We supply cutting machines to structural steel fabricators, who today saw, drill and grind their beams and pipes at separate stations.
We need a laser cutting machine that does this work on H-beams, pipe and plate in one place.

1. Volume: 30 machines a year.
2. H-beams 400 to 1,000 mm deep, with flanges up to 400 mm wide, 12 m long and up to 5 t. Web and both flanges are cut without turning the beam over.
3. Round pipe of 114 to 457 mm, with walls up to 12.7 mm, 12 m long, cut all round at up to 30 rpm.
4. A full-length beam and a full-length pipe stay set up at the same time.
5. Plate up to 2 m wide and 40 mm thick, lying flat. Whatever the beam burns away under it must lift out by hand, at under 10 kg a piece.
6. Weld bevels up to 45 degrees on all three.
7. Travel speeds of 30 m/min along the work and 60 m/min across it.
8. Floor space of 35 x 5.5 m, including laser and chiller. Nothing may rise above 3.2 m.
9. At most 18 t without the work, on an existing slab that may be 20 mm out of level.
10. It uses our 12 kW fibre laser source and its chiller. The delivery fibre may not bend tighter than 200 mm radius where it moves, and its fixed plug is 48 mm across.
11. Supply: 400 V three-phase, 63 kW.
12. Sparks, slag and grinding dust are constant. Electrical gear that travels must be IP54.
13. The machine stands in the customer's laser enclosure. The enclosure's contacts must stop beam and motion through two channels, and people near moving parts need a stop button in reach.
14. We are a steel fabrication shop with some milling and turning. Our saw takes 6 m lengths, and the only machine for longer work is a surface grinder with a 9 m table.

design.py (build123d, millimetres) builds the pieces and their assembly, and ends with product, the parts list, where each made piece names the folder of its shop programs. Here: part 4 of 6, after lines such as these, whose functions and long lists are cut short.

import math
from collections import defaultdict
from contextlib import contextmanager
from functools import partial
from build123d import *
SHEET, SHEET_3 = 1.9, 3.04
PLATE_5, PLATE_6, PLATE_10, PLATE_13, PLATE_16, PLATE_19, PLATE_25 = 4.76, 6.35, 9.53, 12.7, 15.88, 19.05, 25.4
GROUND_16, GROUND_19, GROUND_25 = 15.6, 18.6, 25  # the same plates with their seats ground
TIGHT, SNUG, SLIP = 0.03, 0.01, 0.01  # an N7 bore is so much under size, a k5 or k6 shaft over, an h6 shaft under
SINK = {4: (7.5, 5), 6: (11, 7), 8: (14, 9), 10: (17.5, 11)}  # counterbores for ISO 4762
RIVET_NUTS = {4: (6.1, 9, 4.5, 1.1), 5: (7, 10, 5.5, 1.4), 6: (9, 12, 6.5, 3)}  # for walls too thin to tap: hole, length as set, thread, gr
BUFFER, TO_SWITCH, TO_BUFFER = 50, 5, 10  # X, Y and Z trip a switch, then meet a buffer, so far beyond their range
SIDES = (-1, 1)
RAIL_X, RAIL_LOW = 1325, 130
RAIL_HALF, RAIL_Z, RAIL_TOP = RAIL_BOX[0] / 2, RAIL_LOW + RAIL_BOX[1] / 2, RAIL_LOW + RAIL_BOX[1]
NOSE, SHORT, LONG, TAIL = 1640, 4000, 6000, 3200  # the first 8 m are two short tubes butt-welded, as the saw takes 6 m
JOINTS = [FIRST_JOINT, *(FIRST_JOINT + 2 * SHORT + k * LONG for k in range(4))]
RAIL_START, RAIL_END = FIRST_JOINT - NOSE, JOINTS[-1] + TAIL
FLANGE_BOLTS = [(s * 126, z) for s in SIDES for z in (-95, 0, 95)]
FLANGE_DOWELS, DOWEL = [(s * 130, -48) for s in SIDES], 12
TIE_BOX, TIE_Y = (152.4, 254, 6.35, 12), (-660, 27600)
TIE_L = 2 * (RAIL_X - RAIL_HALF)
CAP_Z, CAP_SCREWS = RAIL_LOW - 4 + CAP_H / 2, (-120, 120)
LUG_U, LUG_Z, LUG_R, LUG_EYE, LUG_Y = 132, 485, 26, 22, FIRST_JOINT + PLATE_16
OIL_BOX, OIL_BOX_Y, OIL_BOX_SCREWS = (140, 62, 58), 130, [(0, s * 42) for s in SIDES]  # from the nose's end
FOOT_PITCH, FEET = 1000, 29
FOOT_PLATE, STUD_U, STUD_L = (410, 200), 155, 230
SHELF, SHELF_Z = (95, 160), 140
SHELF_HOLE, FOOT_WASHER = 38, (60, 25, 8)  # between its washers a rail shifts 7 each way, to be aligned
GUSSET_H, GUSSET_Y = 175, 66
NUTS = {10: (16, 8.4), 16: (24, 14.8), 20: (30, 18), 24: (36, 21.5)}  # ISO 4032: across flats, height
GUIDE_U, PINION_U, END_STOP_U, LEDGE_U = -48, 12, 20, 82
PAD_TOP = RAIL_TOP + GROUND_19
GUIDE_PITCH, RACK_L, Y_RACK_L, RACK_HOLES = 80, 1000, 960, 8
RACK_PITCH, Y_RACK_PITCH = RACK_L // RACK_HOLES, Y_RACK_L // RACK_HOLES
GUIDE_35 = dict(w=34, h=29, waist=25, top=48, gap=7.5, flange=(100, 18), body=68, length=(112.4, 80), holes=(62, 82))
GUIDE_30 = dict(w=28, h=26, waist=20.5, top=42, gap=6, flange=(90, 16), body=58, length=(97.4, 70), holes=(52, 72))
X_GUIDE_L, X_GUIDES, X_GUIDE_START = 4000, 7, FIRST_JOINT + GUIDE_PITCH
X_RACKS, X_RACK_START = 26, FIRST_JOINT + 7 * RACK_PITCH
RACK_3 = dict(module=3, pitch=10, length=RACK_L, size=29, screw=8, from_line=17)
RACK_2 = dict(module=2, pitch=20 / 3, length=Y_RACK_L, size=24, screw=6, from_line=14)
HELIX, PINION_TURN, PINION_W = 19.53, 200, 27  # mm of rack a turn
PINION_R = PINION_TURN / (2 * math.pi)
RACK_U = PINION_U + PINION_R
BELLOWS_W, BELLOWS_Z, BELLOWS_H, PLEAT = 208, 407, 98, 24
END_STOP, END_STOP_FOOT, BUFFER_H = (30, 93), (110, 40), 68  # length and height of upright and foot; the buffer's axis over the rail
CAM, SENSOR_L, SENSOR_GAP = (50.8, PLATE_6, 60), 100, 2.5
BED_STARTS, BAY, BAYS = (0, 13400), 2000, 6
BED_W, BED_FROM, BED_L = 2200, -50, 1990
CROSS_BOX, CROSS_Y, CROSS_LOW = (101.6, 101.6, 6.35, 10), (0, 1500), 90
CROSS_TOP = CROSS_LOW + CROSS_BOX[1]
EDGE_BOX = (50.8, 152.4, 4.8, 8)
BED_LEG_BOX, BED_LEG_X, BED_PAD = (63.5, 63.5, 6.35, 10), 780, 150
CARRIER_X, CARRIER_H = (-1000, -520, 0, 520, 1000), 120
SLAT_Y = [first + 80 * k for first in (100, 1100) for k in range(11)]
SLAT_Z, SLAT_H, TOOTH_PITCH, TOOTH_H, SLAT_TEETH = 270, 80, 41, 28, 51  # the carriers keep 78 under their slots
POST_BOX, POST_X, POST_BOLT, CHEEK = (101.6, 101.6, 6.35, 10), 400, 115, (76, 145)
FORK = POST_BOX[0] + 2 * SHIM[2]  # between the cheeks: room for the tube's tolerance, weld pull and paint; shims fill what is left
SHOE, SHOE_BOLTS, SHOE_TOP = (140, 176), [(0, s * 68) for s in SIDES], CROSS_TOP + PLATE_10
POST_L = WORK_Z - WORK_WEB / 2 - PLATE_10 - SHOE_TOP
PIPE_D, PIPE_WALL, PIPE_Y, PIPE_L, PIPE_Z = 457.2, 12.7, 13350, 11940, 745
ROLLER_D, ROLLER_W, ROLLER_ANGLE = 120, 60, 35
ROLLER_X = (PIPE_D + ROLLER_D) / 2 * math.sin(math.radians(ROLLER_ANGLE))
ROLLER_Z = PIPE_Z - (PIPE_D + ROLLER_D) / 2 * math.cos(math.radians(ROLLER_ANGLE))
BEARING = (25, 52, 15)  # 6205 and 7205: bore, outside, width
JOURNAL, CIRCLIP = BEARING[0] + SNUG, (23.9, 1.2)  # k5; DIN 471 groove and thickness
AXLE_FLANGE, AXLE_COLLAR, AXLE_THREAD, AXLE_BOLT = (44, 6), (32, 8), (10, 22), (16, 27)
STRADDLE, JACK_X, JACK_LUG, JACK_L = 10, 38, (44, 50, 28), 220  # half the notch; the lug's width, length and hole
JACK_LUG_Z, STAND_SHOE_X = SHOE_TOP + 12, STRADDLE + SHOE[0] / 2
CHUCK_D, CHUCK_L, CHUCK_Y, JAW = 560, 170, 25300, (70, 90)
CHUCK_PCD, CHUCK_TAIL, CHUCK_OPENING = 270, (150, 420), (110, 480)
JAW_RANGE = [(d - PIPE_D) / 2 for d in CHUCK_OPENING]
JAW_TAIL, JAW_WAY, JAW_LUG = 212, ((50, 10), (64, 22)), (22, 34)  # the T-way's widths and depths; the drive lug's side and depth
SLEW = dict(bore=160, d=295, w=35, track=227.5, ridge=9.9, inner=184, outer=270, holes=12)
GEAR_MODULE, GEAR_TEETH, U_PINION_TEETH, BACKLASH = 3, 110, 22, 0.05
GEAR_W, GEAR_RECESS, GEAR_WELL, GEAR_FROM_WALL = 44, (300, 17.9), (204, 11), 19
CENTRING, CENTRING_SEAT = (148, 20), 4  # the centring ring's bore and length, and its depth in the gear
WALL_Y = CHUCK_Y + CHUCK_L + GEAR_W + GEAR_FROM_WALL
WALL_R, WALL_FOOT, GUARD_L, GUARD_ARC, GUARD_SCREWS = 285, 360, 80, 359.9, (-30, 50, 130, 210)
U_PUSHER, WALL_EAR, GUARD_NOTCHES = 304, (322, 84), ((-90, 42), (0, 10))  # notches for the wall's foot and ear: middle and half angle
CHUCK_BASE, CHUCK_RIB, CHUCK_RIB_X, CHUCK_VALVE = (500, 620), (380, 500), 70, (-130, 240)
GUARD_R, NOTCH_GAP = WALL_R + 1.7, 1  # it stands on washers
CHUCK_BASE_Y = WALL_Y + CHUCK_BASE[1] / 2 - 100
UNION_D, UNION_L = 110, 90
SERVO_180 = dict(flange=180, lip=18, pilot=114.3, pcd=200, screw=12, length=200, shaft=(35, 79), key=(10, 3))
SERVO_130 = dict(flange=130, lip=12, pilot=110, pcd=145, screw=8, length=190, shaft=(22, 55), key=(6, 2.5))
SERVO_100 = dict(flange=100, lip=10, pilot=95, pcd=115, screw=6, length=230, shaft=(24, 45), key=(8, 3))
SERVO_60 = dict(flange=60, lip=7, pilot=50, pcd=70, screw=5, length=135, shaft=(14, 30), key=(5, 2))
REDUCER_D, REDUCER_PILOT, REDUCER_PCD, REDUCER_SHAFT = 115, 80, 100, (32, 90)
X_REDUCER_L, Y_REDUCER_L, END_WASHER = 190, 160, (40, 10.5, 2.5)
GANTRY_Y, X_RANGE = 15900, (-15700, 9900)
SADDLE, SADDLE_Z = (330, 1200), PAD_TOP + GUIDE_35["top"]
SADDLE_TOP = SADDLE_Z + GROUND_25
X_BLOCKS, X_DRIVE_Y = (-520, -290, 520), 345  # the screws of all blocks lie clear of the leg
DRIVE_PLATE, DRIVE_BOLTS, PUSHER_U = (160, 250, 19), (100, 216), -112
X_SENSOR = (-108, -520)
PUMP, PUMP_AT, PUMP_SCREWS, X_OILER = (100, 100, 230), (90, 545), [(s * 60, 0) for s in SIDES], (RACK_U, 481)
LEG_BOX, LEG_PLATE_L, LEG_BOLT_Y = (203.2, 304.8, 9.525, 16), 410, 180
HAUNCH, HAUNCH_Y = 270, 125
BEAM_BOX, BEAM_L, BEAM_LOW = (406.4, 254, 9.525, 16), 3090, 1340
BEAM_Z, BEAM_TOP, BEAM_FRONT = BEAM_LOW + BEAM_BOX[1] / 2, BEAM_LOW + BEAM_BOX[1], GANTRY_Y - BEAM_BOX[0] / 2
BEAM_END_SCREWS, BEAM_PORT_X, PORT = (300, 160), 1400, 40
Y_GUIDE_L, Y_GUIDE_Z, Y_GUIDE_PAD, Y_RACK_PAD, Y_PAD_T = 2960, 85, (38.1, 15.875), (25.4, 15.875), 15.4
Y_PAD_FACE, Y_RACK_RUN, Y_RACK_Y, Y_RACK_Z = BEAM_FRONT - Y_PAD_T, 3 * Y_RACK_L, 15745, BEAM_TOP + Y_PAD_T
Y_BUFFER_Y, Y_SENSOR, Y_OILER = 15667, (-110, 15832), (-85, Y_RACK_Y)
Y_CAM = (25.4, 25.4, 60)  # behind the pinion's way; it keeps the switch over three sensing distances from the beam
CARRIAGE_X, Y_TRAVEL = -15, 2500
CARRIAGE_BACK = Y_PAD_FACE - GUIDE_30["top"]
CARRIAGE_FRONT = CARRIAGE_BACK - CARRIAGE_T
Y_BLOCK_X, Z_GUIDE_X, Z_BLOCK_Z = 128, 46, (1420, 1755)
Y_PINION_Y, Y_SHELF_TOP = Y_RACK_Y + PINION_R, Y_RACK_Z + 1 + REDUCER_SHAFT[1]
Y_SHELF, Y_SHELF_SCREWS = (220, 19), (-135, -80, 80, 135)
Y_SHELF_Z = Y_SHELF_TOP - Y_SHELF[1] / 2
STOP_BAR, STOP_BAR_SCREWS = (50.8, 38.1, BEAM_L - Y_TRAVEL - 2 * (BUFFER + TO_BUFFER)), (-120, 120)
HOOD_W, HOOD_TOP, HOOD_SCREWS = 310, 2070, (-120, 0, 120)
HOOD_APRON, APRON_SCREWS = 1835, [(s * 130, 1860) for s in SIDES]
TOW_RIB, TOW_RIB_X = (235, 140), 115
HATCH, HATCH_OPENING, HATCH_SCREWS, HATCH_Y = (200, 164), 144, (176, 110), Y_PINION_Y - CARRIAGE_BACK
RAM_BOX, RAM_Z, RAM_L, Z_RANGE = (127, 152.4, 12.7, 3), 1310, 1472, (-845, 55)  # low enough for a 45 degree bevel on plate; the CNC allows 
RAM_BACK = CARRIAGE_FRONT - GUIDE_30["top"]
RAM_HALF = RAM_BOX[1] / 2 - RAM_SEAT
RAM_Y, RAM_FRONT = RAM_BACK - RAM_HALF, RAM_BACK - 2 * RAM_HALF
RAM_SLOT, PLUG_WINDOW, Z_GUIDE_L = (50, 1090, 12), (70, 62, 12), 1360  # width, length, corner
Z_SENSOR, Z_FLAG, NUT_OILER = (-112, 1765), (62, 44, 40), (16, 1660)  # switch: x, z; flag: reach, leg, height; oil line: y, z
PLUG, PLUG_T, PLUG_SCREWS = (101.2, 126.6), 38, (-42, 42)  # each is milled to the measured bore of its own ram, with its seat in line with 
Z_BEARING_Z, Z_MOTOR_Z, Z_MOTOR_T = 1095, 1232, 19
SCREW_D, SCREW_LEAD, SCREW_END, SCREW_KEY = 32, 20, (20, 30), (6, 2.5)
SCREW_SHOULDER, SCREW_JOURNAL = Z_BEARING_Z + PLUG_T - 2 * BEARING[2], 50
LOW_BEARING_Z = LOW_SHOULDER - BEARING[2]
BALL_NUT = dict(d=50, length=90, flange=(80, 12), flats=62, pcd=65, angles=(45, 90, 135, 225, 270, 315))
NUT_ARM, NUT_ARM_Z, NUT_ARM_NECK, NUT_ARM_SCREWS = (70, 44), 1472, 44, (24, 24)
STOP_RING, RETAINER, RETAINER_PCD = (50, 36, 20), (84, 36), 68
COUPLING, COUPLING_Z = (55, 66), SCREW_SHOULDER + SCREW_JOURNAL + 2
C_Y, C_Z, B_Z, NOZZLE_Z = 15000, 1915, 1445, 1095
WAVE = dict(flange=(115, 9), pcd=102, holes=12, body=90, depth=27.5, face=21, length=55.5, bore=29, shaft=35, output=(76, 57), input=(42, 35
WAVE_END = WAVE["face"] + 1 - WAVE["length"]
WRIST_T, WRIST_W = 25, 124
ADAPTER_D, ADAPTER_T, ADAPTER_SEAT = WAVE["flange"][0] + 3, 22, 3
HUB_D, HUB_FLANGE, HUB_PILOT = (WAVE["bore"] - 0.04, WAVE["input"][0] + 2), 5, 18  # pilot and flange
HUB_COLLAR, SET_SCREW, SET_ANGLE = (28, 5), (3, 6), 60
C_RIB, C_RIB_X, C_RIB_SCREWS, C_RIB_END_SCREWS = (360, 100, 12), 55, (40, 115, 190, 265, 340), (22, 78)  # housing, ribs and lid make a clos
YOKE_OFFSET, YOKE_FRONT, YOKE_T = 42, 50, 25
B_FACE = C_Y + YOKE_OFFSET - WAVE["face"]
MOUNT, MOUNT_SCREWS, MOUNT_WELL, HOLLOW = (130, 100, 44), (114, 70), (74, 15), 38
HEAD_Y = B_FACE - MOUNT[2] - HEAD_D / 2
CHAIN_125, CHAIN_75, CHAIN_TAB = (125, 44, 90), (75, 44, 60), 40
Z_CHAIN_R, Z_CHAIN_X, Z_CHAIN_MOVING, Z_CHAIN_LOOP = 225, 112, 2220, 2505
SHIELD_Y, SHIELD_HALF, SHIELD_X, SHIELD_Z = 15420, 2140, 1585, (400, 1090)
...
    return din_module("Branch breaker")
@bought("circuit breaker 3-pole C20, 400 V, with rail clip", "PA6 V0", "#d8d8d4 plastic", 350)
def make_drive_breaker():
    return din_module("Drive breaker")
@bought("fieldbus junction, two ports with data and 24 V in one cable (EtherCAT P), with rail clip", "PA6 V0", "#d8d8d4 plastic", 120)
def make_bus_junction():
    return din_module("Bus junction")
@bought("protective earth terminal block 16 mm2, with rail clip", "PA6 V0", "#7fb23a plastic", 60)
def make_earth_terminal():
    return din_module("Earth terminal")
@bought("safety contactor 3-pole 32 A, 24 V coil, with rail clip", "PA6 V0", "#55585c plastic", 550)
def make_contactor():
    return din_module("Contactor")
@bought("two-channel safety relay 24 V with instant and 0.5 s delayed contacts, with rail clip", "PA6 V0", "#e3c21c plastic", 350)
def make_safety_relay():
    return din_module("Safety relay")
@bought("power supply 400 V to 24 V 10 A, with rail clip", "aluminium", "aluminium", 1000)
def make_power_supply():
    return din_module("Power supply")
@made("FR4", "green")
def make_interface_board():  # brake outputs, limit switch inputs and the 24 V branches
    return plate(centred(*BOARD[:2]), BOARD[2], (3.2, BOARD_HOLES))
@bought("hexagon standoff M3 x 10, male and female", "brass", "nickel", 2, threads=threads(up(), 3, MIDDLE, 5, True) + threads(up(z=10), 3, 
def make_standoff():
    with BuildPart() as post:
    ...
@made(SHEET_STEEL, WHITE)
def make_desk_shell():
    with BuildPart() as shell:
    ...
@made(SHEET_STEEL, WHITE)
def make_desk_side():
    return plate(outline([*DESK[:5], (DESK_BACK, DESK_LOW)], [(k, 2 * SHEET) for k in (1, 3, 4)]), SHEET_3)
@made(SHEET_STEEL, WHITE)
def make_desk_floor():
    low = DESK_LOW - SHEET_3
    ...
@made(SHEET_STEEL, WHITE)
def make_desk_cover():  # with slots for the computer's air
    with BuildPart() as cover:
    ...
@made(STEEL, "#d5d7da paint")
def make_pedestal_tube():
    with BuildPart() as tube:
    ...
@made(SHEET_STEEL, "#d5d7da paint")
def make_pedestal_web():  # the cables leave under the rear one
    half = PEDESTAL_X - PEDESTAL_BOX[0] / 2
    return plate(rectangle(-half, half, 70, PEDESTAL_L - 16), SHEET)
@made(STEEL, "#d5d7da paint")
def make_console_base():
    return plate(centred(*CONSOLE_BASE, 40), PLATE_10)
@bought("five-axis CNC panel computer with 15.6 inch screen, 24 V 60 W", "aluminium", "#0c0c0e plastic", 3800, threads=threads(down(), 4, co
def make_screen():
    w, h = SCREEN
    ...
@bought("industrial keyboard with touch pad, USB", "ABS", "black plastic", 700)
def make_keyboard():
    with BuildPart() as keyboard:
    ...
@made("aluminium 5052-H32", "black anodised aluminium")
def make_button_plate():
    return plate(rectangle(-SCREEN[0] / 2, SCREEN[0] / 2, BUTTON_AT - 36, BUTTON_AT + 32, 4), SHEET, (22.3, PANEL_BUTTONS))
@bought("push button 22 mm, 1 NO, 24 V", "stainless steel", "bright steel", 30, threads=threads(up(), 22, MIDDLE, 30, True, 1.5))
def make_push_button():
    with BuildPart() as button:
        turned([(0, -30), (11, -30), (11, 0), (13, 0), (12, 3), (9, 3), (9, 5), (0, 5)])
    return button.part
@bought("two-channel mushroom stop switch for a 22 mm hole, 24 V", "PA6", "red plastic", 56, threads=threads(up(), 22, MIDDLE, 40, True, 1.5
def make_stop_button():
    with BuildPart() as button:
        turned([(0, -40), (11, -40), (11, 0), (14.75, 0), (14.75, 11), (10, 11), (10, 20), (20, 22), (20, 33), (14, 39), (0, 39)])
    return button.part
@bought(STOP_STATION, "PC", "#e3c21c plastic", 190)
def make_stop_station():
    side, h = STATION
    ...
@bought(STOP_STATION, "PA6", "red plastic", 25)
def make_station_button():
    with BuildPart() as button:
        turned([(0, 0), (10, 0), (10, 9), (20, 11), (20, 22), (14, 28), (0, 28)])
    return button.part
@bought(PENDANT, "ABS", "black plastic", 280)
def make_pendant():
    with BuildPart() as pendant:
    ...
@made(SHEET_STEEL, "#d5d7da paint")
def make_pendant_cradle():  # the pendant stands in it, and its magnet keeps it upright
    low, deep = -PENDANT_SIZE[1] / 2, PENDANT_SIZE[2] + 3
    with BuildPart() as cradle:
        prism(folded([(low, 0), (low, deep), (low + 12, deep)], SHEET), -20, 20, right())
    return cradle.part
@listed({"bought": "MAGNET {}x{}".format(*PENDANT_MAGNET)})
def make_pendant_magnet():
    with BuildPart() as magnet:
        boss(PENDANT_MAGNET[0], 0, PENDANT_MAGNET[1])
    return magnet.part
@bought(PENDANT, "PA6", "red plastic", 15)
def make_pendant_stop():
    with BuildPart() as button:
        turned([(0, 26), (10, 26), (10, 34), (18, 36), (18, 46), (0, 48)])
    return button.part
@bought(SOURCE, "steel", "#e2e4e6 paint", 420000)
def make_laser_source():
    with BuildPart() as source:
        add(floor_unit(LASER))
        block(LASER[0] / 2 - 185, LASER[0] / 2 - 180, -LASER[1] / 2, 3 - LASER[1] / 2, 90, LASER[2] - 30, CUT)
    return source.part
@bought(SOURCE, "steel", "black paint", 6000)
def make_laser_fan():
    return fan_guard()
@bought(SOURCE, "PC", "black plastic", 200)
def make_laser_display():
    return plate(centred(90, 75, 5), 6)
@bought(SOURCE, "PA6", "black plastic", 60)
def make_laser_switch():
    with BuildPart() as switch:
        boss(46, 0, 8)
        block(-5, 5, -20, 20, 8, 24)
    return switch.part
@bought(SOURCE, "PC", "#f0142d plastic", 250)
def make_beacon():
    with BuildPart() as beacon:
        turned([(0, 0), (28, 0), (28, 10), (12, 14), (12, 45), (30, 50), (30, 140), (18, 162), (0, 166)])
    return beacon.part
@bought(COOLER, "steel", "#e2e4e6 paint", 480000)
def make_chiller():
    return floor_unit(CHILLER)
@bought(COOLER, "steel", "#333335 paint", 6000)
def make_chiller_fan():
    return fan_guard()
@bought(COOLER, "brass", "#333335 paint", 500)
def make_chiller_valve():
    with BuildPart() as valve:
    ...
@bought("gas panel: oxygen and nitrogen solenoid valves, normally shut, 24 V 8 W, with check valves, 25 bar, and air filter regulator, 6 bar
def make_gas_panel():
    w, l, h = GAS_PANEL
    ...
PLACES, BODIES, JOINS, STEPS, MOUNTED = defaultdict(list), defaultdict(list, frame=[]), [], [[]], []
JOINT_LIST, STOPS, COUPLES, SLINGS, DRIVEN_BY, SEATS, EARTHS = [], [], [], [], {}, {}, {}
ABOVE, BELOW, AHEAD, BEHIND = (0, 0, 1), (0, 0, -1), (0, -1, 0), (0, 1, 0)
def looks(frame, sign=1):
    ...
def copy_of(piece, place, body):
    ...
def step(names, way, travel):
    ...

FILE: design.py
def fit(piece, places, body, way=ABOVE, travel=400, **joins):
    """Puts one copy, or a list of them, in one step. weld=copy (or glue, press ...) joins each to that copy or list of copies."""
    several = isinstance(places, list)
    names = step([copy_of(piece, place, body) for place in (places if several else [places])], way, travel)
    for how, others in joins.items():
        JOINS.extend([name, other, how] for name in names for other in ([others] if isinstance(others, str) else others))
    return names if several else names[0]


def fit_unit(parts, way=ABOVE, travel=400):
    """The (piece, place, body) of one bought unit, which go in together."""
    return step([copy_of(*part) for part in parts], way, travel)

def screws(kind, m, length, face, spots, body, clear=25):
    """Screws whose heads bear on a face. Where no nut locks them, they go in with medium-strength thread locker."""
    piece = f"{kind} M{m}x{length}"
    PIECES[piece], MAKERS[piece] = {"bought": f"{SCREW_KINDS[kind][0]} M{m}x{length}"}, partial(make_screw, kind, m, length)
    return fit(piece, [face * Pos(x, y) for x, y in spots], body, looks(face), length + clear)


cap_screws, button_screws, hexagon_bolts = (partial(screws, kind) for kind in SCREW_KINDS)


def nuts(m, face, spots, body, travel):
    piece = f"Nut M{m}"
    PIECES[piece], MAKERS[piece] = {"bought": f"ISO4032 M{m}"}, partial(make_nut, m)
    return fit(piece, [face * Pos(x, y) for x, y in spots], body, looks(face), travel)


def rivet_nuts(m, face, spots, body, into):
    piece, (_, length, thread, grams) = f"Rivet nut M{m}", RIVET_NUTS[m]
    PIECES[piece] = {"bought": f"blind rivet nut M{m}, countersunk, sheet 1.5-3.5, steel", "material": "steel", "finish": "zinc steel", "grams": grams, "threads": threads(up(z=thread - length), m, MIDDLE, thread)}
    MAKERS[piece] = partial(make_rivet_nut, m)
    fit(piece, [face * Pos(x, y) for x, y in spots], body, looks(face), 30, crimp=into)


def fit_gland(leads, face, body):
    """A cable gland from outside, and its lock nut from the cabinet's middle."""
    m = gland_thread(leads)
    piece, nut, sizes = "Gland " + "+".join(map(str, leads)), f"Gland nut M{m}", ", ".join(map(str, leads))
    common = {"material": "PA6", "finish": "black plastic"}
    PIECES[piece] = {"bought": f"cable gland M{m} x 1.5, IP68, insert for {sizes} mm", **common, "grams": 18 if m < 40 else 55, "threads": threads(up(), m, MIDDLE, GLAND_THREAD, True, 1.5)}
    PIECES[nut] = {"bought": f"gland lock nut M{m} x 1.5", **common, "grams": 3 if m < 40 else 6, "threads": threads(up(z=GLAND_NUT), m, MIDDLE, GLAND_NUT, pitch=1.5)}
    MAKERS[piece], MAKERS[nut] = partial(make_gland, leads), partial(make_gland_nut, m)
    fit(piece, face, body, looks(face), 40)
    STEPS[-1].append({"put": [copy_of(nut, face * down(z=-SHEET_3), body)], "path": [looks(face, -20), [0, (CABINET_Y - face.position.Y) / 5, 0]]})


def bolts_through(face, grip, spots, body, length=16):
    """M6 screws with nylon-insert nuts behind."""
    button_screws(6, length, face, spots, body)
    fit("Nylon insert nut", [face * down(x, y, -grip) for x, y in spots], body, looks(face, -1), 25)


def earth_point(name, face, body, on):
    """A stud of its own on a spot kept bare; the wire leaves along the face's -y."""
    fit("Earth stud", face, body, looks(face), 30, weld=on)
    EARTHS[name] = face * Pos(0, 0, STUD_FLANGE[1]) * Rot(0, 0, -90)
    fit("Ring terminal", EARTHS[name], body, looks(face), 30)
    fit("Nylon insert nut", face * Pos(0, 0, STUD_FLANGE[1] + 1), body, looks(face), 30)


def fit_stop_station(face, body):
    fit_unit([("Stop station", face, body), ("Station button", face * Pos(0, 0, STATION[1]), body)], looks(face), 60)


def wing_stop(s):
    return back(s * WING_STOP[0], SHIELD_Y + SHIELD_HALF + STUD_FLANGE[1], WING_STOP[1])


def dowels(face, spots, body, into):
    """Driven in flush with a face, through the joint behind it."""
    fit("Dowel", [face * Pos(x, y, -30.5) for x, y in spots], body, looks(face), 50, press=into)


def pins(d, length, proud, face, spots, body, into):
    """Pressed into a face until they stand so proud; the next piece goes over them."""
    piece = f"Pin {d}x{length}"
    PIECES[piece], MAKERS[piece] = {"bought": f"ISO2338 {d}x{length}"}, partial(make_pin, d, length)
    fit(piece, [face * Pos(x, y, proud - length) for x, y in spots], body, looks(face), length + 10, press=into)


@contextmanager
def aside(name, way=ABOVE, travel=600, path=None):
    """What is fitted inside is built aside, and then put in as one."""
    STEPS.append([])
    yield
    steps = STEPS.pop()
    STEPS[-1] += [{"group": name, "steps": steps}, {"put": ["@" + name], **({"path": path} if path else {"from": way, "travel": travel})}]


def joint(name, kind, on, moves, frame, **more):
    JOINT_LIST.append({"name": name, "type": kind, "on": on, "moves": moves, "at": list(frame.position), "axis": looks(frame), **more})


def geared(body, on, frame, drive, ratio, between, **how):
    """A shaft that turns about the frame's z and follows another joint."""
    joint(body, "hinge", on, body, frame)
    COUPLES.append({"follows": body, "drive": drive, "ratio": ratio, "between": between, **how})


def side_name(s):
    return "left" if s < 0 else "right"


def along(x, y, z):
    """For pieces that run along their x and lie along the rails."""
    return up(x, y, z) * Rot(0, 0, 90)


FOOT_Y = [k * FOOT_PITCH for k in range(FEET)]
STUDS = [(s * RAIL_X + u * STUD_U, y) for s in SIDES for y in FOOT_Y for u in SIDES]


def weld_rail_length(kind, x, start, run, tube_from):
    """One tube with its pads, ledges and foot brackets, all MIG-welded."""
    tube = fit(f"{kind} rail tube", back(x, tube_from, RAIL_Z), "frame")
    fit(f"{kind} guide pad", along(x + GUIDE_U, start, RAIL_TOP), "frame", weld=tube)
    fit(f"{kind} rack pad", along(x + RACK_U + RACK_3["from_line"], start, RAIL_TOP), "frame", weld=tube)
    fit(f"{kind} ledge", [along(x + u * LEDGE_U, start, RAIL_TOP) for u in SIDES], "frame", weld=tube)
    feet = [y for y in FOOT_Y if start < y < start + run]
    for turn in (0, 180):
        flanks = [up(x, y, SHELF_Z) * Rot(0, 0, turn) * Pos(RAIL_HALF, 0) for y in feet]
        way = (*polar(1, turn), 0)
        shelves = fit("Foot shelf", flanks, "frame", way, weld=tube)
        gussets = fit("Foot gusset", [f * front(0, v * GUSSET_Y + PLATE_13 / 2, PLATE_16) for f in flanks for v in SIDES], "frame", way, weld=tube)
        JOINS.extend([gusset, shelves[k // 2], "weld"] for k, gusset in enumerate(gussets))
        for y, gusset in zip(feet, gussets[1::2]):
            if x < 0 and turn == 0 and y in (*BONDS.values(), HEADSTOCK_BOND):
                earth_point(("rail", y), back(x + RAIL_HALF + BOND_U, y + BOND_Y, BOND_Z), "frame", gusset)
    return tube


def x_stop(x, end):
    """The face on which a buffer stands; end is -1 in front and 1 behind."""
    return (back, front)[end > 0](x + END_STOP_U, SADDLE_ENDS[end > 0] + X_RANGE[end > 0] + end * (TO_BUFFER + BUFFER), RAIL_TOP + BUFFER_H)


def build_rails():
    MOUNTED.extend(fit("Foot plate", [up(s * RAIL_X, y) for s in SIDES for y in FOOT_Y], "frame"))  # anchored and grouted to the foundation
    fit("Jack stud", [up(x, y, STUD_L + 1) for x, y in STUDS], "frame", travel=60)
    nuts(24, up(z=PLATE_19), STUDS, "frame", STUD_L)
    nuts(24, up(z=SHELF_Z - FOOT_WASHER[2] - NUTS[24][1]), STUDS, "frame", STUD_L)
    fit("Foot washer", [up(x, y, SHELF_Z - FOOT_WASHER[2]) for x, y in STUDS], "frame", travel=120)
    ends, flanges = {}, {}
    for s in SIDES:
        x, side = s * RAIL_X, side_name(s)

        def flange(tube, y, face):
            flanges[s, y] = fit("Joint flange", face(x, y, RAIL_Z) * Pos(0, 0, -GROUND_16), "frame", looks(face()), weld=tube)

        def cam(tube, travel):
            if s < 0:
                fit("Limit cam", left(x - RAIL_HALF, GANTRY_Y + X_SENSOR[1] + travel + math.copysign(CAM[2] / 2 + TO_SWITCH, travel), PAD_TOP - 1 - CAM[0] / 2), "frame", (-1, 0, 0), weld=tube)

        def end_stop(tube, end):
            fit("End stop", x_stop(x, end) * Pos(PLATE_25 / 2, -BUFFER_H) * Rot(0, -90, 0), "frame", weld=tube)

        with aside(f"{side} first segment"):
            first = weld_rail_length("Short", x, JOINTS[0], SHORT, JOINTS[0] + GROUND_16)
            second = weld_rail_length("Short", x, JOINTS[0] + SHORT, SHORT, JOINTS[0] + SHORT)
            JOINS.append([second, first, "weld"])
            cam(first, X_RANGE[0])
            flange(first, JOINTS[0], front)
            end_stop(first, -1)
            fit("Lifting eye", front(x, LUG_Y) if s > 0 else back(x, LUG_Y - PLATE_16), "frame", weld=flanges[s, JOINTS[0]])
            flange(second, JOINTS[1], back)
        for k in (1, 2, 3):
            with aside(f"{side} segment {k + 1}"):
                tube = weld_rail_length("Long", x, JOINTS[k], LONG, JOINTS[k] + GROUND_16)
                flange(tube, JOINTS[k], front)
                flange(tube, JOINTS[k + 1], back)
                if JOINTS[k + 1] == JOINTS[-1]:
                    cam(tube, X_RANGE[1])
                if s < 0 and JOINTS[k] < EARTH_Y < JOINTS[k + 1]:  # bare flanges and welded ties bond the rest
                    earth_point("rails", back(x - 130, JOINTS[k] + GROUND_16, RAIL_Z + 48) * Rot(0, 0, 90), "frame", flanges[s, JOINTS[k]])
        with aside(f"{side} tail"):
            tail = weld_rail_length("Tail", x, JOINTS[-1], TAIL, JOINTS[-1] + GROUND_16)
            flange(tail, JOINTS[-1], front)
            end_stop(tail, 1)
            fit("Rail end plate", back(x, RAIL_END, CAP_Z), "frame", BEHIND, weld=tail)
        with aside(f"{side} nose"):
            nose = fit("Nose tube", back(x, RAIL_START, RAIL_Z), "frame")
            fit("Nose ledge", [along(x + u * LEDGE_U, RAIL_START, RAIL_TOP) for u in SIDES], "frame", weld=nose)
            flange(nose, JOINTS[0], back)
            fit("Rail end plate", front(x, RAIL_START, CAP_Z), "frame", AHEAD, weld=nose)
        ends[s] = nose, tail
    fit("Foot washer", [up(x, y, SHELF_Z + PLATE_16) for x, y in STUDS], "frame", travel=120)
    nuts(24, up(z=SHELF_Z + PLATE_16 + FOOT_WASHER[2]), STUDS, "frame", 120)
    for (s, y), held in flanges.items():
        dowels(front(s * RAIL_X, y - GROUND_16, RAIL_Z), FLANGE_DOWELS, "frame", held)
        cap_screws(20, 55, back(s * RAIL_X, y + GROUND_16, RAIL_Z), FLANGE_BOLTS, "frame")
        nuts(20, front(s * RAIL_X, y - GROUND_16, RAIL_Z), FLANGE_BOLTS, "frame", 28)
    for k, y in enumerate(TIE_Y):  # welded in once the rails are aligned
        fit("Cross tie", right(-TIE_L / 2, y, RAIL_Z), "frame", weld=[ends[s][k] for s in SIDES])
    for s in SIDES:
        x = s * RAIL_X
        under = down(x, RAIL_START + OIL_BOX_Y, RAIL_LOW)
        fit("Oil box", under, "frame", (s, 0, 0))
        button_screws(6, 12, under * Pos(0, 0, 3), OIL_BOX_SCREWS, "frame")
        for k in range(X_GUIDES):
            fit("X guide", along(x + GUIDE_U, X_GUIDE_START + k * X_GUIDE_L, PAD_TOP), "frame")
        cap_screws(8, 30, along(x + GUIDE_U, X_GUIDE_START, PAD_TOP + GUIDE_35["h"] - 12), row(X_GUIDES * X_GUIDE_L, GUIDE_PITCH), "frame")
        racks = [fit("X rack", along(x + RACK_U, X_RACK_START + k * RACK_L, PAD_TOP), "frame", (-1, 0, 0), 35) for k in range(X_RACKS)]
        cap_screws(8, 30, along(x + RACK_U, X_RACK_START, PAD_TOP + RACK_3["size"] - SINK[8][1]), row(X_RACKS * RACK_L, RACK_PITCH, -RACK_3["from_line"]), "frame")
        SEATS["rack", s] = racks[(GANTRY_Y + X_DRIVE_Y - X_RACK_START) // RACK_L]


def build_beds():
    slats, caps = [], []
    for bed, start in enumerate(BED_STARTS):
        for bay in range(BAYS):
            y0 = start + bay * BAY
            with aside(f"bed {bed + 1} frame {bay + 1}"):
                cross = fit("Bed cross tube", [right(0, y0 + y, CROSS_LOW + CROSS_BOX[1] / 2) for y in CROSS_Y], "frame")
                spots = [(s * BED_LEG_X, y0 + y) for y in CROSS_Y for s in SIDES]
                legs = fit("Bed leg", [up(x, y, PLATE_10) for x, y in spots], "frame", BELOW)
                pads = fit("Bed pad", [up(x, y) for x, y in spots], "frame", BELOW)
                JOINS.extend([leg, other, "weld"] for k, leg in enumerate(legs) for other in (cross[k // 2], pads[k]))
                MOUNTED.extend(pads)  # anchored to the floor, apart from the rails
                carriers = fit("Slat carrier", [right(x - PLATE_6 / 2, y0, CROSS_TOP) for x in CARRIER_X], "frame", weld=cross)
                edges = fit("Bed edge tube", [back(s * (BED_W - EDGE_BOX[0]) / 2, y0, CROSS_TOP + EDGE_BOX[1] / 2) for s in SIDES], "frame", weld=cross)
                earth_point(("bed", BONDS[y0]), left(-BED_W / 2, BONDS[y0] + BOND_Y, BOND_Z), "frame", edges[0])  # the gap sensor needs the work earthed, too
            slats.append((y0, carriers))
    for y0, carriers in slats:
        SEATS["plate", y0] = fit("Slat", [front(0, y0 + y + PLATE_5 / 2, SLAT_Z) for y in SLAT_Y], "frame", rests=carriers[::4])
    stations = [BED_STARTS[0] + bay * BAY for bay in range(BAYS)]
    for s, outer, inner in ((-1, left, right), (1, right, left)):
        for y in stations:
            with aside(f"{side_name(s)} shoe at {y}"):
                shoe = fit("Post shoe", up(s * POST_X, y, CROSS_TOP), "frame")
                fit("Post cheek", [right(s * POST_X + u * (FORK + PLATE_10) / 2 - PLATE_10 / 2, y, SHOE_TOP) for u in SIDES], "frame", weld=shoe)
        fit("Post shoe", [down(s * POST_X, y, CROSS_LOW) for y in stations], "frame", AHEAD, 200)
        hexagon_bolts(16, 140, up(s * POST_X, 0, SHOE_TOP), [(0, y + v) for y in stations for _, v in SHOE_BOLTS], "frame")  # 25 N m
        nuts(16, down(s * POST_X, 0, CROSS_LOW - PLATE_10), [(0, v - y) for y in stations for _, v in SHOE_BOLTS], "frame", 40)
        for y in stations:
            with aside(f"{side_name(s)} post at {y}"):
                post = fit("Post", up(s * POST_X, y, SHOE_TOP), "frame")
                caps.append(fit("Post cap", up(s * POST_X, y, SHOE_TOP + POST_L), "frame", weld=post))
        reach = FORK / 2 + PLATE_10
        fit("Post shim", [side(s * POST_X + u * POST_BOX[0] / 2, y, SHOE_TOP + POST_BOLT) for y in stations for u, side in zip(SIDES, (left, right))], "frame", travel=700)
        hexagon_bolts(16, 140, inner(s * (POST_X - reach), 0, SHOE_TOP + POST_BOLT), [(-s * y, 0) for y in stations], "frame")
        nuts(16, outer(s * (POST_X + reach), 0, SHOE_TOP + POST_BOLT), [(s * y, 0) for y in stations], "frame", 30)
    SEATS["work"] = caps


def fit_gear_motor(name, size, motor, length, face, on, pinion, phase, plate_t):
    """A reducer in its plate, the pinion splined and screwed on its shaft, and the servo on top. Gives the pinion."""
    shaft, rotor, turned_to = f"{name} pinion", f"{name} rotor", face * Rot(0, 0, phase)
    _, output, sun = fit_unit([(f"{size} reducer", face, on), ("Reducer output", turned_to, shaft), (f"{size} reducer input", face, rotor)], looks(face), 150)
    cap_screws(10, 25, face * down(z=SINK[10][1] - plate_t), REDUCER_SCREWS, on)
    gear = fit(pinion, turned_to * Pos(0, 0, -REDUCER_SHAFT[1]), shaft, looks(face, -1), 60, press=output)  # tight on its seat and the spline's flanks, without backlash
    end = turned_to * down(z=-REDUCER_SHAFT[1])
    fit("Shaft end washer", end, shaft, looks(end), 40)
    button_screws(10, 20, end * Pos(0, 0, END_WASHER[2]), MIDDLE, shaft)
    top = face * Pos(0, 0, length)
    DRIVEN_BY[name] = fit_unit([(f"{size} servo", top, on), (f"{size} servo rotor", top, rotor)], looks(face), 120)
    JOINS.append([DRIVEN_BY[name][1], sun, "clamp"])
    cap_screws(motor["screw"], 35 if motor["screw"] > 8 else 25, top * Pos(0, 0, motor["lip"]), motor_screws(motor), on)
    geared(rotor, on, top, shaft, PLANETARY_RATIO, [sun, output], unit=True)
    return gear


def mesh_phase(size, distance):
    """The turn of a pinion, whose rack lies on its -y side, that puts a tooth in a gap, so far along the rack."""
    gap = (1 - size["size"] / 2) * math.tan(math.radians(HELIX)) - distance
    return math.degrees(gap % size["pitch"] / PINION_R) - 90


def fit_mesh_screw(name, face, distance, length, body):
    """A block so far on the -x side of a reducer's face, whose locked screw pushes the drive plate into mesh."""
    pusher = face * Pos(-distance, 0, -DRIVE_PLATE[2])
    fit("Mesh block", pusher, body, looks(face), 60)
    cap_screws(8, 40, pusher * Pos(0, 0, PLATE_25), PUSHER_SCREWS, body)
    with aside(f"{name} mesh screw", looks(face * left()), 80):
        cap_screws(10, length, face * left(-DRIVE_PLATE[0] / 2 - length, 0, PLATE_25 / 2 - DRIVE_PLATE[2]), MIDDLE, body)
        nuts(10, pusher * right(-PLATE_25 / 2 - NUTS[10][1], 0, PLATE_25 / 2), MIDDLE, body, 80)


def bolt_drive_plate(face, body):
    fit("Washer", [face * Pos(x, y) for x, y in corners(*DRIVE_BOLTS)], body, looks(face), 40)
    cap_screws(12, 40, face * Pos(0, 0, 2.5), corners(*DRIVE_BOLTS), body)


def build_pipe_unit():
    wall_face = front(0, WALL_Y, PIPE_Z)
    with aside("headstock", travel=1200):
        base = fit("Headstock base", up(0, CHUCK_BASE_Y), "frame")
        wall = fit("Headstock wall", wall_face * Pos(0, 0, -GROUND_25), "frame", weld=base)
        fit("Headstock rib", [right(s * CHUCK_RIB_X - PLATE_16 / 2, WALL_Y + GROUND_25, PLATE_16) for s in SIDES], "frame", BEHIND, 700, weld=[base, wall])
        fit("Union stay", back(0, UNION_Y + UNION_L, PIPE_Z), "frame", weld=base)
        earth_point("headstock", front(-120, WALL_Y, 120), "frame", wall)
    MOUNTED.append(base)
    fit_unit([("Spindle bearing outer ring", wall_face, "frame"), ("Spindle bearing inner ring", wall_face, "chuck")], AHEAD)
    cap_screws(10, 45, wall_face * Pos(0, 0, SLEW["w"] - SINK[10][1]), bolt_circle(SLEW["outer"], SLEW["holes"], 15), "frame")
    fit("Gear spacer", wall_face * Pos(0, 0, SLEW["w"]), "chuck", AHEAD)
    with aside("ring gear", AHEAD, 400):
        gear = fit("Ring gear", wall_face * Pos(0, 0, GEAR_FROM_WALL), "chuck")  # its teeth run in grease
        fit("Centring ring", wall_face * Pos(0, 0, GEAR_FROM_WALL + GEAR_RECESS[1] + CENTRING_SEAT - CENTRING[1]), "chuck", BEHIND, 60, press=gear)
    chuck_back = wall_face * Pos(0, 0, GEAR_FROM_WALL + GEAR_W)
    cap_screws(10, 35, chuck_back * Pos(0, 0, -GEAR_WELL[1]), bolt_circle(SLEW["inner"], SLEW["holes"]), "chuck")
    with aside("chuck drive", BEHIND, 300):
        fit("Drive plate", U_FACE * Pos(0, 0, -DRIVE_PLATE[2]), "frame")
        pinion = fit_gear_motor("U", "Large", SERVO_180, X_REDUCER_L, U_FACE, "frame", "Chuck pinion", 180 / U_PINION_TEETH, DRIVE_PLATE[2])
    fit_mesh_screw("U", U_FACE * Rot(0, 0, 180), U_PUSHER - U_CENTRES, 50, "frame")
    bolt_drive_plate(U_FACE, "frame")
    fit("Gear guard", wall_face, "frame", AHEAD)
    for angle in GUARD_SCREWS:
        rim = wall_face * Rot(0, 0, angle) * right(WALL_R, 0, -GROUND_25 / 2)
        fit("Guard washer", rim, "frame", BEHIND, 40)
        button_screws(6, 12, rim * Pos(0, 0, GUARD_R + SHEET - WALL_R), MIDDLE, "frame")
    jaws = [("Chuck jaw", chuck_back * Rot(0, 0, 90 * k), name) for k, name in enumerate(JAWS)]
    chuck, _, *grips = fit_unit([("Chuck body", chuck_back, "chuck"), ("Rotary union", back(0, UNION_Y, PIPE_Z), "frame"), *jaws], AHEAD, 800)
    for (_, place, name), jaw in zip(jaws, grips):
        joint(name, "slide", "chuck", name, place * right(PIPE_D / 2, 0, CHUCK_L - JAW_WAY[0][1]), range=JAW_RANGE)
        STOPS.extend({"joint": name, "at": end, "between": [jaw, chuck]} for end in JAW_RANGE)
        DRIVEN_BY[name] = [chuck, jaw]
    cap_screws(12, 120, chuck_back * Pos(0, 0, 100), bolt_circle(CHUCK_PCD, 8, 22.5), "chuck")
    cap_screws(8, 20, back(0, UNION_Y + UNION_L + PLATE_10, PIPE_Z), UNION_SCREWS, "frame")
    fit("Chuck drive", U_DRIVE, "frame", (-1, 0, 0), 300)
    cap_screws(5, 12, U_DRIVE * Pos(0, 0, 3), drive_screws(FIELD_DRIVE), "frame")
    fit("Chuck valve", U_VALVE, "frame")
    cap_screws(5, 16, U_VALVE * Pos(0, 0, 6), VALVE_SCREWS, "frame")
    fit_stop_station(U_STOP, "frame")
    cap_screws(6, 16, U_STOP * Pos(0, 0, SHEET_3), STATION_SCREWS, "frame")
    joint("U", "hinge", "frame", "chuck", back(0, WALL_Y - SLEW["w"] / 2, PIPE_Z))
    geared("U pinion", "frame", U_FACE, "U", -GEAR_TEETH / U_PINION_TEETH, [pinion, gear])


def build_roller_stand(bay):
    """One in each bay of the second bed, so that a cut-off length lies on two and doesn't tip up into the nozzle."""
    y = BED_STARTS[1] + bay * BAY
    stand, bolts = back(0, y, PIPE_Z), [(s * STAND_SHOE_X, v) for s in SIDES for _, v in SHOE_BOLTS]
    with aside(f"roller stand {bay}"):
        upright = fit("Roller stand", stand * Pos(0, 0, -PLATE_16), "frame")
        fit("Post shoe", [up(s * STAND_SHOE_X, y, CROSS_TOP) for s in SIDES], "frame", BELOW, weld=upright)
    fit("Post shoe", [down(s * STAND_SHOE_X, y, CROSS_LOW) for s in SIDES], "frame", AHEAD, 200)
    hexagon_bolts(16, 140, up(0, y, SHOE_TOP), bolts, "frame")  # 25 N m
    nuts(16, down(0, y, CROSS_LOW - PLATE_10), bolts, "frame", 40)
    with aside(f"roller carrier {bay}"):
        carrier = fit("Roller carrier", stand, "frame")
        fit("Jack lug", up(JACK_X, y + PLATE_16, JACK_LUG_Z), "frame", BEHIND, weld=carrier)
        hexagon_bolts(16, JACK_L, up(JACK_X, y + PLATE_16 + JACK_LUG[2], SHOE_TOP + JACK_L), MIDDLE, "frame")
    fit("Heavy washer", [stand * Pos(x, z, PLATE_16) for x, z in ROLLER_CLAMPS], "frame", BEHIND, 40)
    cap_screws(20, 60, stand * Pos(0, 0, PLATE_16 + 6), ROLLER_CLAMPS, "frame")
    nuts(20, stand * Pos(0, 0, -PLATE_16) * Rot(0, 180, 0), ROLLER_CLAMPS, "frame", 40)
    for s in SIDES:
        body, face = f"{side_name(s)} roller {bay}", back(s * ROLLER_X, y + PLATE_16, ROLLER_Z)
        axle = fit("Roller axle", face, "frame", BEHIND, 100)
        cap_screws(16, 40, face * down(z=-PLATE_16), MIDDLE, "frame")
        with aside(body, BEHIND, 150):
            roller = fit("Roller", face * Pos(0, 0, AXLE_COLLAR[1]), body)
            for z, way in ((0, AHEAD), (ROLLER_W - BEARING[2], BEHIND)):
                place = face * Pos(0, 0, AXLE_COLLAR[1] + z)
                inner, outer = fit_unit([("Bearing inner ring", place, "frame"), ("Bearing outer ring", place, body)], way, 60)
                JOINS.extend([[outer, roller, "press"], [inner, axle, "press"]])
        end = face * Pos(0, 0, AXLE_END)
        fit("Large washer", end, "frame", BEHIND, 40)
        cap_screws(10, 20, end * Pos(0, 0, 2.5), MIDDLE, "frame")
        joint(body, "hinge", "frame", body, face * Pos(0, 0, ROLLER_W / 2))


JAWS = [f"jaw {k + 1}" for k in range(4)]
U_STOP = back(CHUCK_STOP[0], WALL_Y + GROUND_25, PIPE_Z + CHUCK_STOP[1])
U_FACE = back(U_CENTRES, WALL_Y + GROUND_25 + DRIVE_PLATE[2], PIPE_Z) * Rot(0, 0, 180)
U_VALVE = up(CHUCK_VALVE[0], CHUCK_BASE_Y + CHUCK_VALVE[1], PLATE_16)
U_DRIVE = left(-CHUCK_RIB_X - PLATE_16 / 2, WALL_Y + GROUND_25 + FIELD_DRIVE_AT[0], PLATE_16 + FIELD_DRIVE_AT[1])


def x_drive_face(s):
    return up(s * RAIL_X + PINION_U, GANTRY_Y + X_DRIVE_Y, SADDLE_TOP + DRIVE_PLATE[2])


def leg_frame(s, z):
    return up(s * RAIL_X, GANTRY_Y, z) * Rot(0, 0, 90 - 90 * s)


def build_gantry():
    heads = {}
    for s in SIDES:
        x, side = s * RAIL_X, side_name(s)
        top = up(x, GANTRY_Y, SADDLE_TOP)
        blocks = [copy_of("X block", along(x + GUIDE_U, GANTRY_Y + y, PAD_TOP), "gantry") for y in X_BLOCKS]
        STEPS[-1].append({"put": blocks, "path": [[0, X_GUIDE_START - GANTRY_Y - 600, 0], [0, 0, 300]]})
        with aside(f"{side} saddle"):
            saddle = fit("Saddle", up(x, GANTRY_Y, SADDLE_Z), "gantry")
            for face, y in zip((front, back), SADDLE_ENDS):
                fit("Saddle end", face(x, y, BELLOWS_Z) * Pos(0, 0, -PLATE_10), "gantry", looks(face()))
                button_screws(8, 25, face(x, y, BELLOWS_Z), SADDLE_END_HOLES, "gantry")
        cap_screws(10, 40, top, X_BLOCK_SCREWS, "gantry")
        with aside(f"{side} leg"):
            tube = fit("Leg tube", leg_frame(s, SADDLE_TOP + GROUND_16), "gantry")
            fit("Leg foot", top, "gantry", BELOW, weld=tube)
            under = leg_frame(s, BEAM_LOW - 2 * GROUND_16)
            heads[s] = fit("Leg head", under, "gantry", weld=tube)
            haunches = fit("Haunch", [under * front(-LEG_BOX[0] / 2, v * HAUNCH_Y + PLATE_10 / 2) for v in SIDES], "gantry", (-s, 0, 0), weld=[tube, heads[s]])
            if s < 0:  # its ground seats bond saddle and crossbeam
                earth_point("leg", back(x + LEG_BOX[0] / 2 + 30, GANTRY_Y + HAUNCH_Y + PLATE_10 / 2, 1120), "gantry", haunches[0])
        dowels(top * Pos(0, 0, GROUND_16), LEG_FOOT_DOWELS, "gantry", saddle)
        cap_screws(16, 40, top * Pos(0, 0, GROUND_16), LEG_FOOT_SCREWS, "gantry")
        face = x_drive_face(s)
        with aside(f"{side} X drive", path=[[-7, 0, 0], [0, 0, 1000]]):
            fit("Drive plate", face * Pos(0, 0, -DRIVE_PLATE[2]), "gantry")
            pinion = fit_gear_motor(f"{side} X", "Large", SERVO_180, X_REDUCER_L, face, "gantry", "X pinion", 90 + mesh_phase(RACK_3, GANTRY_Y + X_DRIVE_Y - X_RACK_START), DRIVE_PLATE[2])
        geared(f"{side} X pinion", "gantry", face, "X", -360 / PINION_TURN, [pinion, SEATS["rack", s]], unit=True)
        fit_mesh_screw(side, face, PINION_U - PUSHER_U, 70, "gantry")
        bolt_drive_plate(face, "gantry")
        for end in SIDES:
            fit("Buffer", x_stop(x, end), "frame", travel=150)
            button_screws(10, 40, x_stop(x, end) * down(z=-END_STOP[0]), MIDDLE, "frame")
    fit("Limit switch", X_SWITCH, "gantry", travel=120)
    fit("Switch nut", LEFT_SADDLE * Pos(*X_SENSOR), "gantry", travel=60)
    fit("Oil pump", LEFT_SADDLE * Pos(*PUMP_AT), "gantry")
    cap_screws(6, 16, LEFT_SADDLE * Pos(*PUMP_AT, 4), PUMP_SCREWS, "gantry")
    with aside("crossbeam"):
        beam = fit("Crossbeam", right(0, GANTRY_Y, BEAM_Z), "gantry")
        seats = fit("Beam seat", [leg_frame(s, BEAM_LOW - GROUND_16) for s in SIDES], "gantry", BELOW, weld=beam)
        fit("Beam guide pad", [front(-Y_GUIDE_L / 2, BEAM_FRONT, BEAM_Z + v * Y_GUIDE_Z) for v in SIDES], "gantry", AHEAD, weld=beam)
        fit("Beam rack pad", up(-Y_RACK_RUN / 2, Y_RACK_Y - RACK_2["from_line"], BEAM_TOP), "gantry", weld=beam)
        fit("Beam cam", [up(Y_SENSOR[0] + s * ((Y_TRAVEL + Y_CAM[2]) / 2 + TO_SWITCH), Y_SENSOR[1], BEAM_TOP) for s in SIDES], "gantry", weld=beam)
        for s in SIDES:
            fit("Beam closure", right(s * (BEAM_L - PLATE_13) / 2 - PLATE_13 / 2, GANTRY_Y, BEAM_Z), "gantry", (s, 0, 0), weld=beam)
        fit("Beam grommet", [front(s * BEAM_PORT_X, GANTRY_Y + BEAM_BOX[0] / 2, BEAM_Z) for s in SIDES], "gantry", BEHIND, 40, snap=beam)
    for s, held in zip(SIDES, seats):
        under = leg_frame(s, BEAM_LOW - 2 * GROUND_16) * down()
        dowels(under, LEG_HEAD_DOWELS, "gantry", held)
        cap_screws(12, 30, under, LEG_HEAD_SCREWS, "gantry")
    for v in SIDES:
        way = front(-Y_GUIDE_L / 2, Y_PAD_FACE, BEAM_Z + v * Y_GUIDE_Z)
        fit("Y guide", way, "gantry", AHEAD)
        cap_screws(8, 25, way * Pos(0, 0, GUIDE_30["h"] - 12), row(Y_GUIDE_L, GUIDE_PITCH), "gantry")
    SEATS["Y rack"] = [fit("Y rack", up(k * Y_RACK_L - Y_RACK_RUN / 2, Y_RACK_Y, Y_RACK_Z), "gantry", AHEAD) for k in range(Y_RACK_RUN // Y_RACK_L)][1]
    # The Y mesh is set by shifting each rack in its holes
    cap_screws(6, 30, up(-Y_RACK_RUN / 2, Y_RACK_Y, Y_RACK_Z + RACK_2["size"] - SINK[6][1]), row(Y_RACK_RUN, Y_RACK_PITCH, -RACK_2["from_line"]), "gantry")
    joint("X", "slide", "frame", "gantry", back(RAIL_X + GUIDE_U, GANTRY_Y, PAD_TOP + 20), range=X_RANGE)


LEFT_SADDLE = up(-RAIL_X, GANTRY_Y, SADDLE_TOP)
X_SWITCH = up(X_SENSOR[0] - RAIL_X, GANTRY_Y + X_SENSOR[1], PAD_TOP - 1 + SENSOR_GAP)
Y_SWITCH = up(CARRIAGE_X + Y_SENSOR[0], Y_SENSOR[1], BEAM_TOP + Y_CAM[1] + SENSOR_GAP)
Z_SWITCH = back(CARRIAGE_X + Z_SENSOR[0], RAM_BACK + SENSOR_GAP, Z_SENSOR[1])
Y_DRIVE_FACE = up(CARRIAGE_X, Y_PINION_Y, Y_SHELF_TOP)
RAM_FRAME, HOOD_FRAME = up(CARRIAGE_X, RAM_Y, RAM_Z), up(CARRIAGE_X, CARRIAGE_BACK)

Z_CHAIN_STUDS = [HOOD_FRAME * front(Z_CHAIN_X + x, 0, HOOD_TOP + 2 - CHAIN_TAB / 2) for x in chain_screws(CHAIN_75)]


def build_ram():
    """The ram with its screw, motor and guides, and the carriage plate on its blocks."""
    def level(z):
        return RAM_FRAME * Pos(0, 0, z)

    def retain(z):
        retainer = fit("Bearing retainer", level(z), "ram", travel=120)
        cap_screws(5, 16, level(z + PLATE_5), bolt_circle(RETAINER_PCD, 4), "ram")
        return retainer

    w = RAM_BOX[0]
    nut_seat = NUT_ARM_Z + NUT_ARM[1] - RAM_Z
    fit("Ram", RAM_FRAME, "ram")
    with aside("ball screw", BELOW, 1300):
        screw, nut = fit_unit([("Ball screw", RAM_FRAME, "Z screw"), ("Ball nut", level(nut_seat), "carriage")])
        fit("Nut arm", level(nut_seat - NUT_ARM[1]), "carriage", BELOW)
        cap_screws(8, 30, level(nut_seat + BALL_NUT["flange"][1]), NUT_SCREWS, "carriage")
        with aside("fixed bearing", travel=200):
            housing = fit("Fixed bearing block", level(Z_BEARING_Z), "ram")
            inner, outer = fit_unit([("Thrust pair inner ring", level(SCREW_SHOULDER), "Z screw"), ("Thrust pair outer ring", level(SCREW_SHOULDER), "ram")], travel=60)
            JOINS.append([inner, screw, "press"])
            retain(Z_BEARING_Z + PLUG_T)
            fit("Stop ring", level(Z_BEARING_Z - STOP_RING[2]), "ram", BELOW, 60, glue=housing)
        fit("Lock nut", level(Z_BEARING_Z + PLUG_T), "Z screw", travel=80)
        coupling = fit("Coupling", level(COUPLING_Z), "Z screw", travel=80, clamp=screw)
        with aside("floating bearing", BELOW, 150):
            fit("Floating bearing block", RAM_FRAME, "ram")
            inner, outer = fit_unit([("Bearing inner ring", level(LOW_BEARING_Z), "Z screw"), ("Bearing outer ring", level(LOW_BEARING_Z), "ram")], travel=60)
            JOINS.append([inner, screw, "press"])
            fit("Stop ring", level(PLUG_T + PLATE_5), "ram", travel=60, glue=retain(PLUG_T))
        fit("Circlip", level(LOW_BEARING_Z - CIRCLIP[1]), "Z screw", BELOW, 60, snap=screw)
    for side in (left(-w / 2), right(w / 2)):
        button_screws(8, 30, RAM_FRAME * side, [(y, z) for y in PLUG_SCREWS for z in PLUG_LEVELS], "ram")
    with aside("Z motor"):
        fit("Z motor seat", level(Z_MOTOR_Z - Z_MOTOR_T), "ram")
        DRIVEN_BY["Z"] = fit_unit([("Z servo", level(Z_MOTOR_Z), "ram"), ("Z servo rotor", level(Z_MOTOR_Z), "Z screw")], travel=80)
        cap_screws(6, 25, level(Z_MOTOR_Z + SERVO_100["lip"]), motor_screws(SERVO_100), "ram")
    JOINS.append([coupling, DRIVEN_BY["Z"][1], "clamp"])
    for side in (left(-w / 2), right(w / 2)):
        button_screws(6, 25, RAM_FRAME * side, MOTOR_SEAT_SCREWS, "ram")
    fit("Ram lid", level(RAM_L), "ram")
    button_screws(5, 12, level(RAM_L + SHEET_3), RAM_LID_SCREWS, "ram")
    for s in SIDES:
        way = RAM_FRAME * back(s * Z_GUIDE_X, RAM_HALF) * Rot(0, 0, 90)
        fit("Z guide", way, "ram", BEHIND)
        cap_screws(8, 25, way * Pos(0, 0, GUIDE_30["h"] - 12), row(Z_GUIDE_L, GUIDE_PITCH), "ram")
    for z, way in zip(Z_BLOCK_Z, (BELOW, ABOVE)):
        fit("Guide block", [back(CARRIAGE_X + s * Z_GUIDE_X, RAM_BACK, z) * Rot(0, 0, 90) for s in SIDES], "carriage", way, 1100)
    fit("Carriage plate", front(CARRIAGE_X, CARRIAGE_BACK), "carriage", BEHIND)
    sunk = back(CARRIAGE_X, CARRIAGE_BACK - SINK[10][1])
    cap_screws(10, 25, sunk, Z_BLOCK_SCREWS, "carriage")
    cap_screws(10, 35, sunk, NUT_ARM_HOLES, "carriage")
    joint("Z", "slide", "carriage", "ram", up(CARRIAGE_X + Z_GUIDE_X, RAM_BACK + 20, sum(Z_BLOCK_Z) / 2), range=Z_RANGE)
    geared("Z screw", "ram", level(SCREW_SHOULDER), "Z", 360 / SCREW_LEAD, [screw, nut], unit=True)


def build_carriage():
    for s in SIDES:
        fit("Guide block", [front(CARRIAGE_X + x, Y_PAD_FACE, z) for x, z in Y_BLOCK_AT if x * s > 0], "carriage", (s, 0, 0), 1700)
    with aside("carriage", AHEAD, 900):
        build_ram()
        fit("Stop bar", front(CARRIAGE_X, CARRIAGE_BACK + STOP_BAR[1], BEAM_Z), "carriage", BEHIND)
        cap_screws(10, 30, front(CARRIAGE_X, CARRIAGE_FRONT + SINK[10][1], BEAM_Z), [(x, 0) for x in STOP_BAR_SCREWS], "carriage")
    cap_screws(10, 25, front(CARRIAGE_X, CARRIAGE_FRONT + SINK[10][1]), Y_BLOCK_SCREWS, "carriage")
    with aside("Y drive", path=[[0, 8, 0], [0, 0, 600]]):
        fit("Motor shelf", HOOD_FRAME * Pos(0, 0, Y_SHELF_TOP - Y_SHELF[1]), "carriage")
        pinion = fit_gear_motor("Y", "Y", SERVO_130, Y_REDUCER_L, Y_DRIVE_FACE, "carriage", "Y pinion", mesh_phase(RACK_2, Y_RACK_RUN / 2 + CARRIAGE_X), Y_SHELF[1])
        fit("Limit switch", Y_SWITCH, "carriage", BELOW, 120)
        fit("Switch nut", down(CARRIAGE_X + Y_SENSOR[0], Y_SENSOR[1], Y_SHELF_TOP - Y_SHELF[1]), "carriage", BELOW, 120)
    cap_screws(8, 35, front(CARRIAGE_X, CARRIAGE_FRONT + SINK[8][1], Y_SHELF_Z), [(x, 0) for x in Y_SHELF_SCREWS], "carriage")
    fit("Limit switch", Z_SWITCH, "carriage", BEHIND, 120)
    fit("Switch nut", back(CARRIAGE_X + Z_SENSOR[0], CARRIAGE_BACK, Z_SENSOR[1]), "carriage", BEHIND, 60)
    for z in Z_FLAGS:
        fit("Z flag", RAM_FRAME * up(z=z), "ram", (-1, 0, 0), 100)
        button_screws(5, 12, RAM_FRAME * left(-RAM_BOX[0] / 2 - SHEET_3, 0, z), FLAG_SCREWS, "ram")
    hatch = HOOD_FRAME * up(0, HATCH_Y, HOOD_TOP)
    with aside("hood"):
        hood = fit("Hood", HOOD_FRAME, "carriage")
        lid = fit("Hood lid", HOOD_FRAME, "carriage", weld=hood)
        arm = fit("Y tow arm", HOOD_FRAME, "carriage", BEHIND, weld=hood)
        fit("Tow rib", [HOOD_FRAME * right(s * TOW_RIB_X - PLATE_5 / 2, Y_SHELF[0] + SHEET + PLATE_5, Y_TOW_Z - PLATE_5) for s in SIDES], "carriage", BEHIND, weld=arm)
        fit("Clinch stud", [anchor * Pos(0, 0, -SHEET_3) for anchor in Z_CHAIN_STUDS], "carriage", BEHIND, 30, press=lid)
        rivet_nuts(6, HOOD_FRAME * front(), APRON_SCREWS, "carriage", lid)
        rivet_nuts(5, hatch, corners(*HATCH_SCREWS), "carriage", lid)
        fit("Port grommet", HOOD_FRAME * right(-HOOD_W / 2, *HOOD_PORT[:2]), "carriage", (-1, 0, 0), 30, snap=hood)
    cap_screws(6, 30, front(CARRIAGE_X, CARRIAGE_FRONT + SINK[6][1]), APRON_SCREWS, "carriage")
    fit("Hood hatch", hatch, "carriage")
    button_screws(5, 12, hatch * Pos(0, 0, SHEET), corners(*HATCH_SCREWS), "carriage")
    button_screws(5, 12, HOOD_FRAME * back(0, Y_SHELF[0] + SHEET, Y_SHELF_Z), [(x, 0) for x in HOOD_SCREWS], "carriage")
    for s, face in zip(SIDES, (left, right)):
        outside = face(s * (BEAM_L / 2 + PLATE_10), GANTRY_Y, BEAM_Z)
        with aside(f"{side_name(s)} beam cover", (s, 0, 0)):
            fit("Beam end cover", right(s * (BEAM_L + PLATE_10) / 2 - PLATE_10 / 2, GANTRY_Y, BEAM_Z), "gantry")
            stop = outside * Pos(s * (Y_BUFFER_Y - GANTRY_Y), 0)
            fit("Buffer", stop * down(z=-PLATE_10), "gantry", (-s, 0, 0))
            button_screws(10, 20, stop, MIDDLE, "gantry")
        button_screws(8, 20, outside, corners(*BEAM_END_SCREWS), "gantry")
    joint("Y", "slide", "gantry", "carriage", right(CARRIAGE_X, Y_PAD_FACE - 20, BEAM_Z + Y_GUIDE_Z), range=[s * Y_TRAVEL / 2 - CARRIAGE_X for s in SIDES])
    geared("Y pinion", "carriage", Y_DRIVE_FACE, "Y", -360 / PINION_TURN, [pinion, SEATS["Y rack"]], unit=True)


def fit_wrist_drive(name, housing, on, moves, limit):
    """Reducer, hub, adapter and braked servo in a housing whose z points to the motor."""
    unit, rotor, out, rear = housing * Rot(180, 0, 0), f"{name} rotor", looks(housing, -1), looks(housing)
    _, output, generator = fit_unit([("Wave housing", unit, on), ("Wave output", unit, moves), ("Wave input", unit, rotor)], out, 80)
    cap_screws(4, 20, unit * Pos(0, 0, WAVE["flange"][1]), WAVE_SCREWS, on)
    hub = unit * Pos(0, 0, WAVE_END - HUB_FLANGE)
    fit("Input hub", hub, rotor, rear, 60)
    cap_screws(3, 8, housing * Pos(0, 0, HUB_FLANGE - WAVE_END), HUB_SCREWS, rotor)
    fit("Motor adapter", housing * Pos(0, 0, WRIST_T), on, rear, 60)
    top = housing * Pos(0, 0, WRIST_T + ADAPTER_T)
    cap_screws(4, 30, top, ADAPTER_SCREWS, on)
    DRIVEN_BY[name] = fit_unit([(f"{name} servo", top * Rot(0, 0, -90), on), ("Wrist servo rotor", top, rotor)], rear, 60)
    cap_screws(5, 16, top * Pos(0, 0, SERVO_60["lip"]), motor_screws(SERVO_60), on)
    fit("Set screw", hub * SET_FACE * Pos(0, 0, (SERVO_60["shaft"][0] - SLIP) / 2 + SET_SCREW[1]), rotor, looks(hub * SET_FACE), 60)
    joint(name, "hinge", on, moves, housing, range=[-limit, limit])
    geared(rotor, on, housing, name, -WAVE_RATIO, [generator, output], unit=True)


C_FRAME, B_FRAME, HEAD_FRAME = up(CARRIAGE_X, C_Y, C_Z), back(CARRIAGE_X, C_Y + YOKE_OFFSET, B_Z), up(CARRIAGE_X, HEAD_Y, B_Z)
GAS_VALVE, SCANNER = C_FRAME * Pos(0, VALVE_Y, WRIST_T + C_RIB[1] + PLATE_6), up(CARRIAGE_X, B_FACE - MOUNT[2] / 2, B_Z - MOUNT[1] / 2)
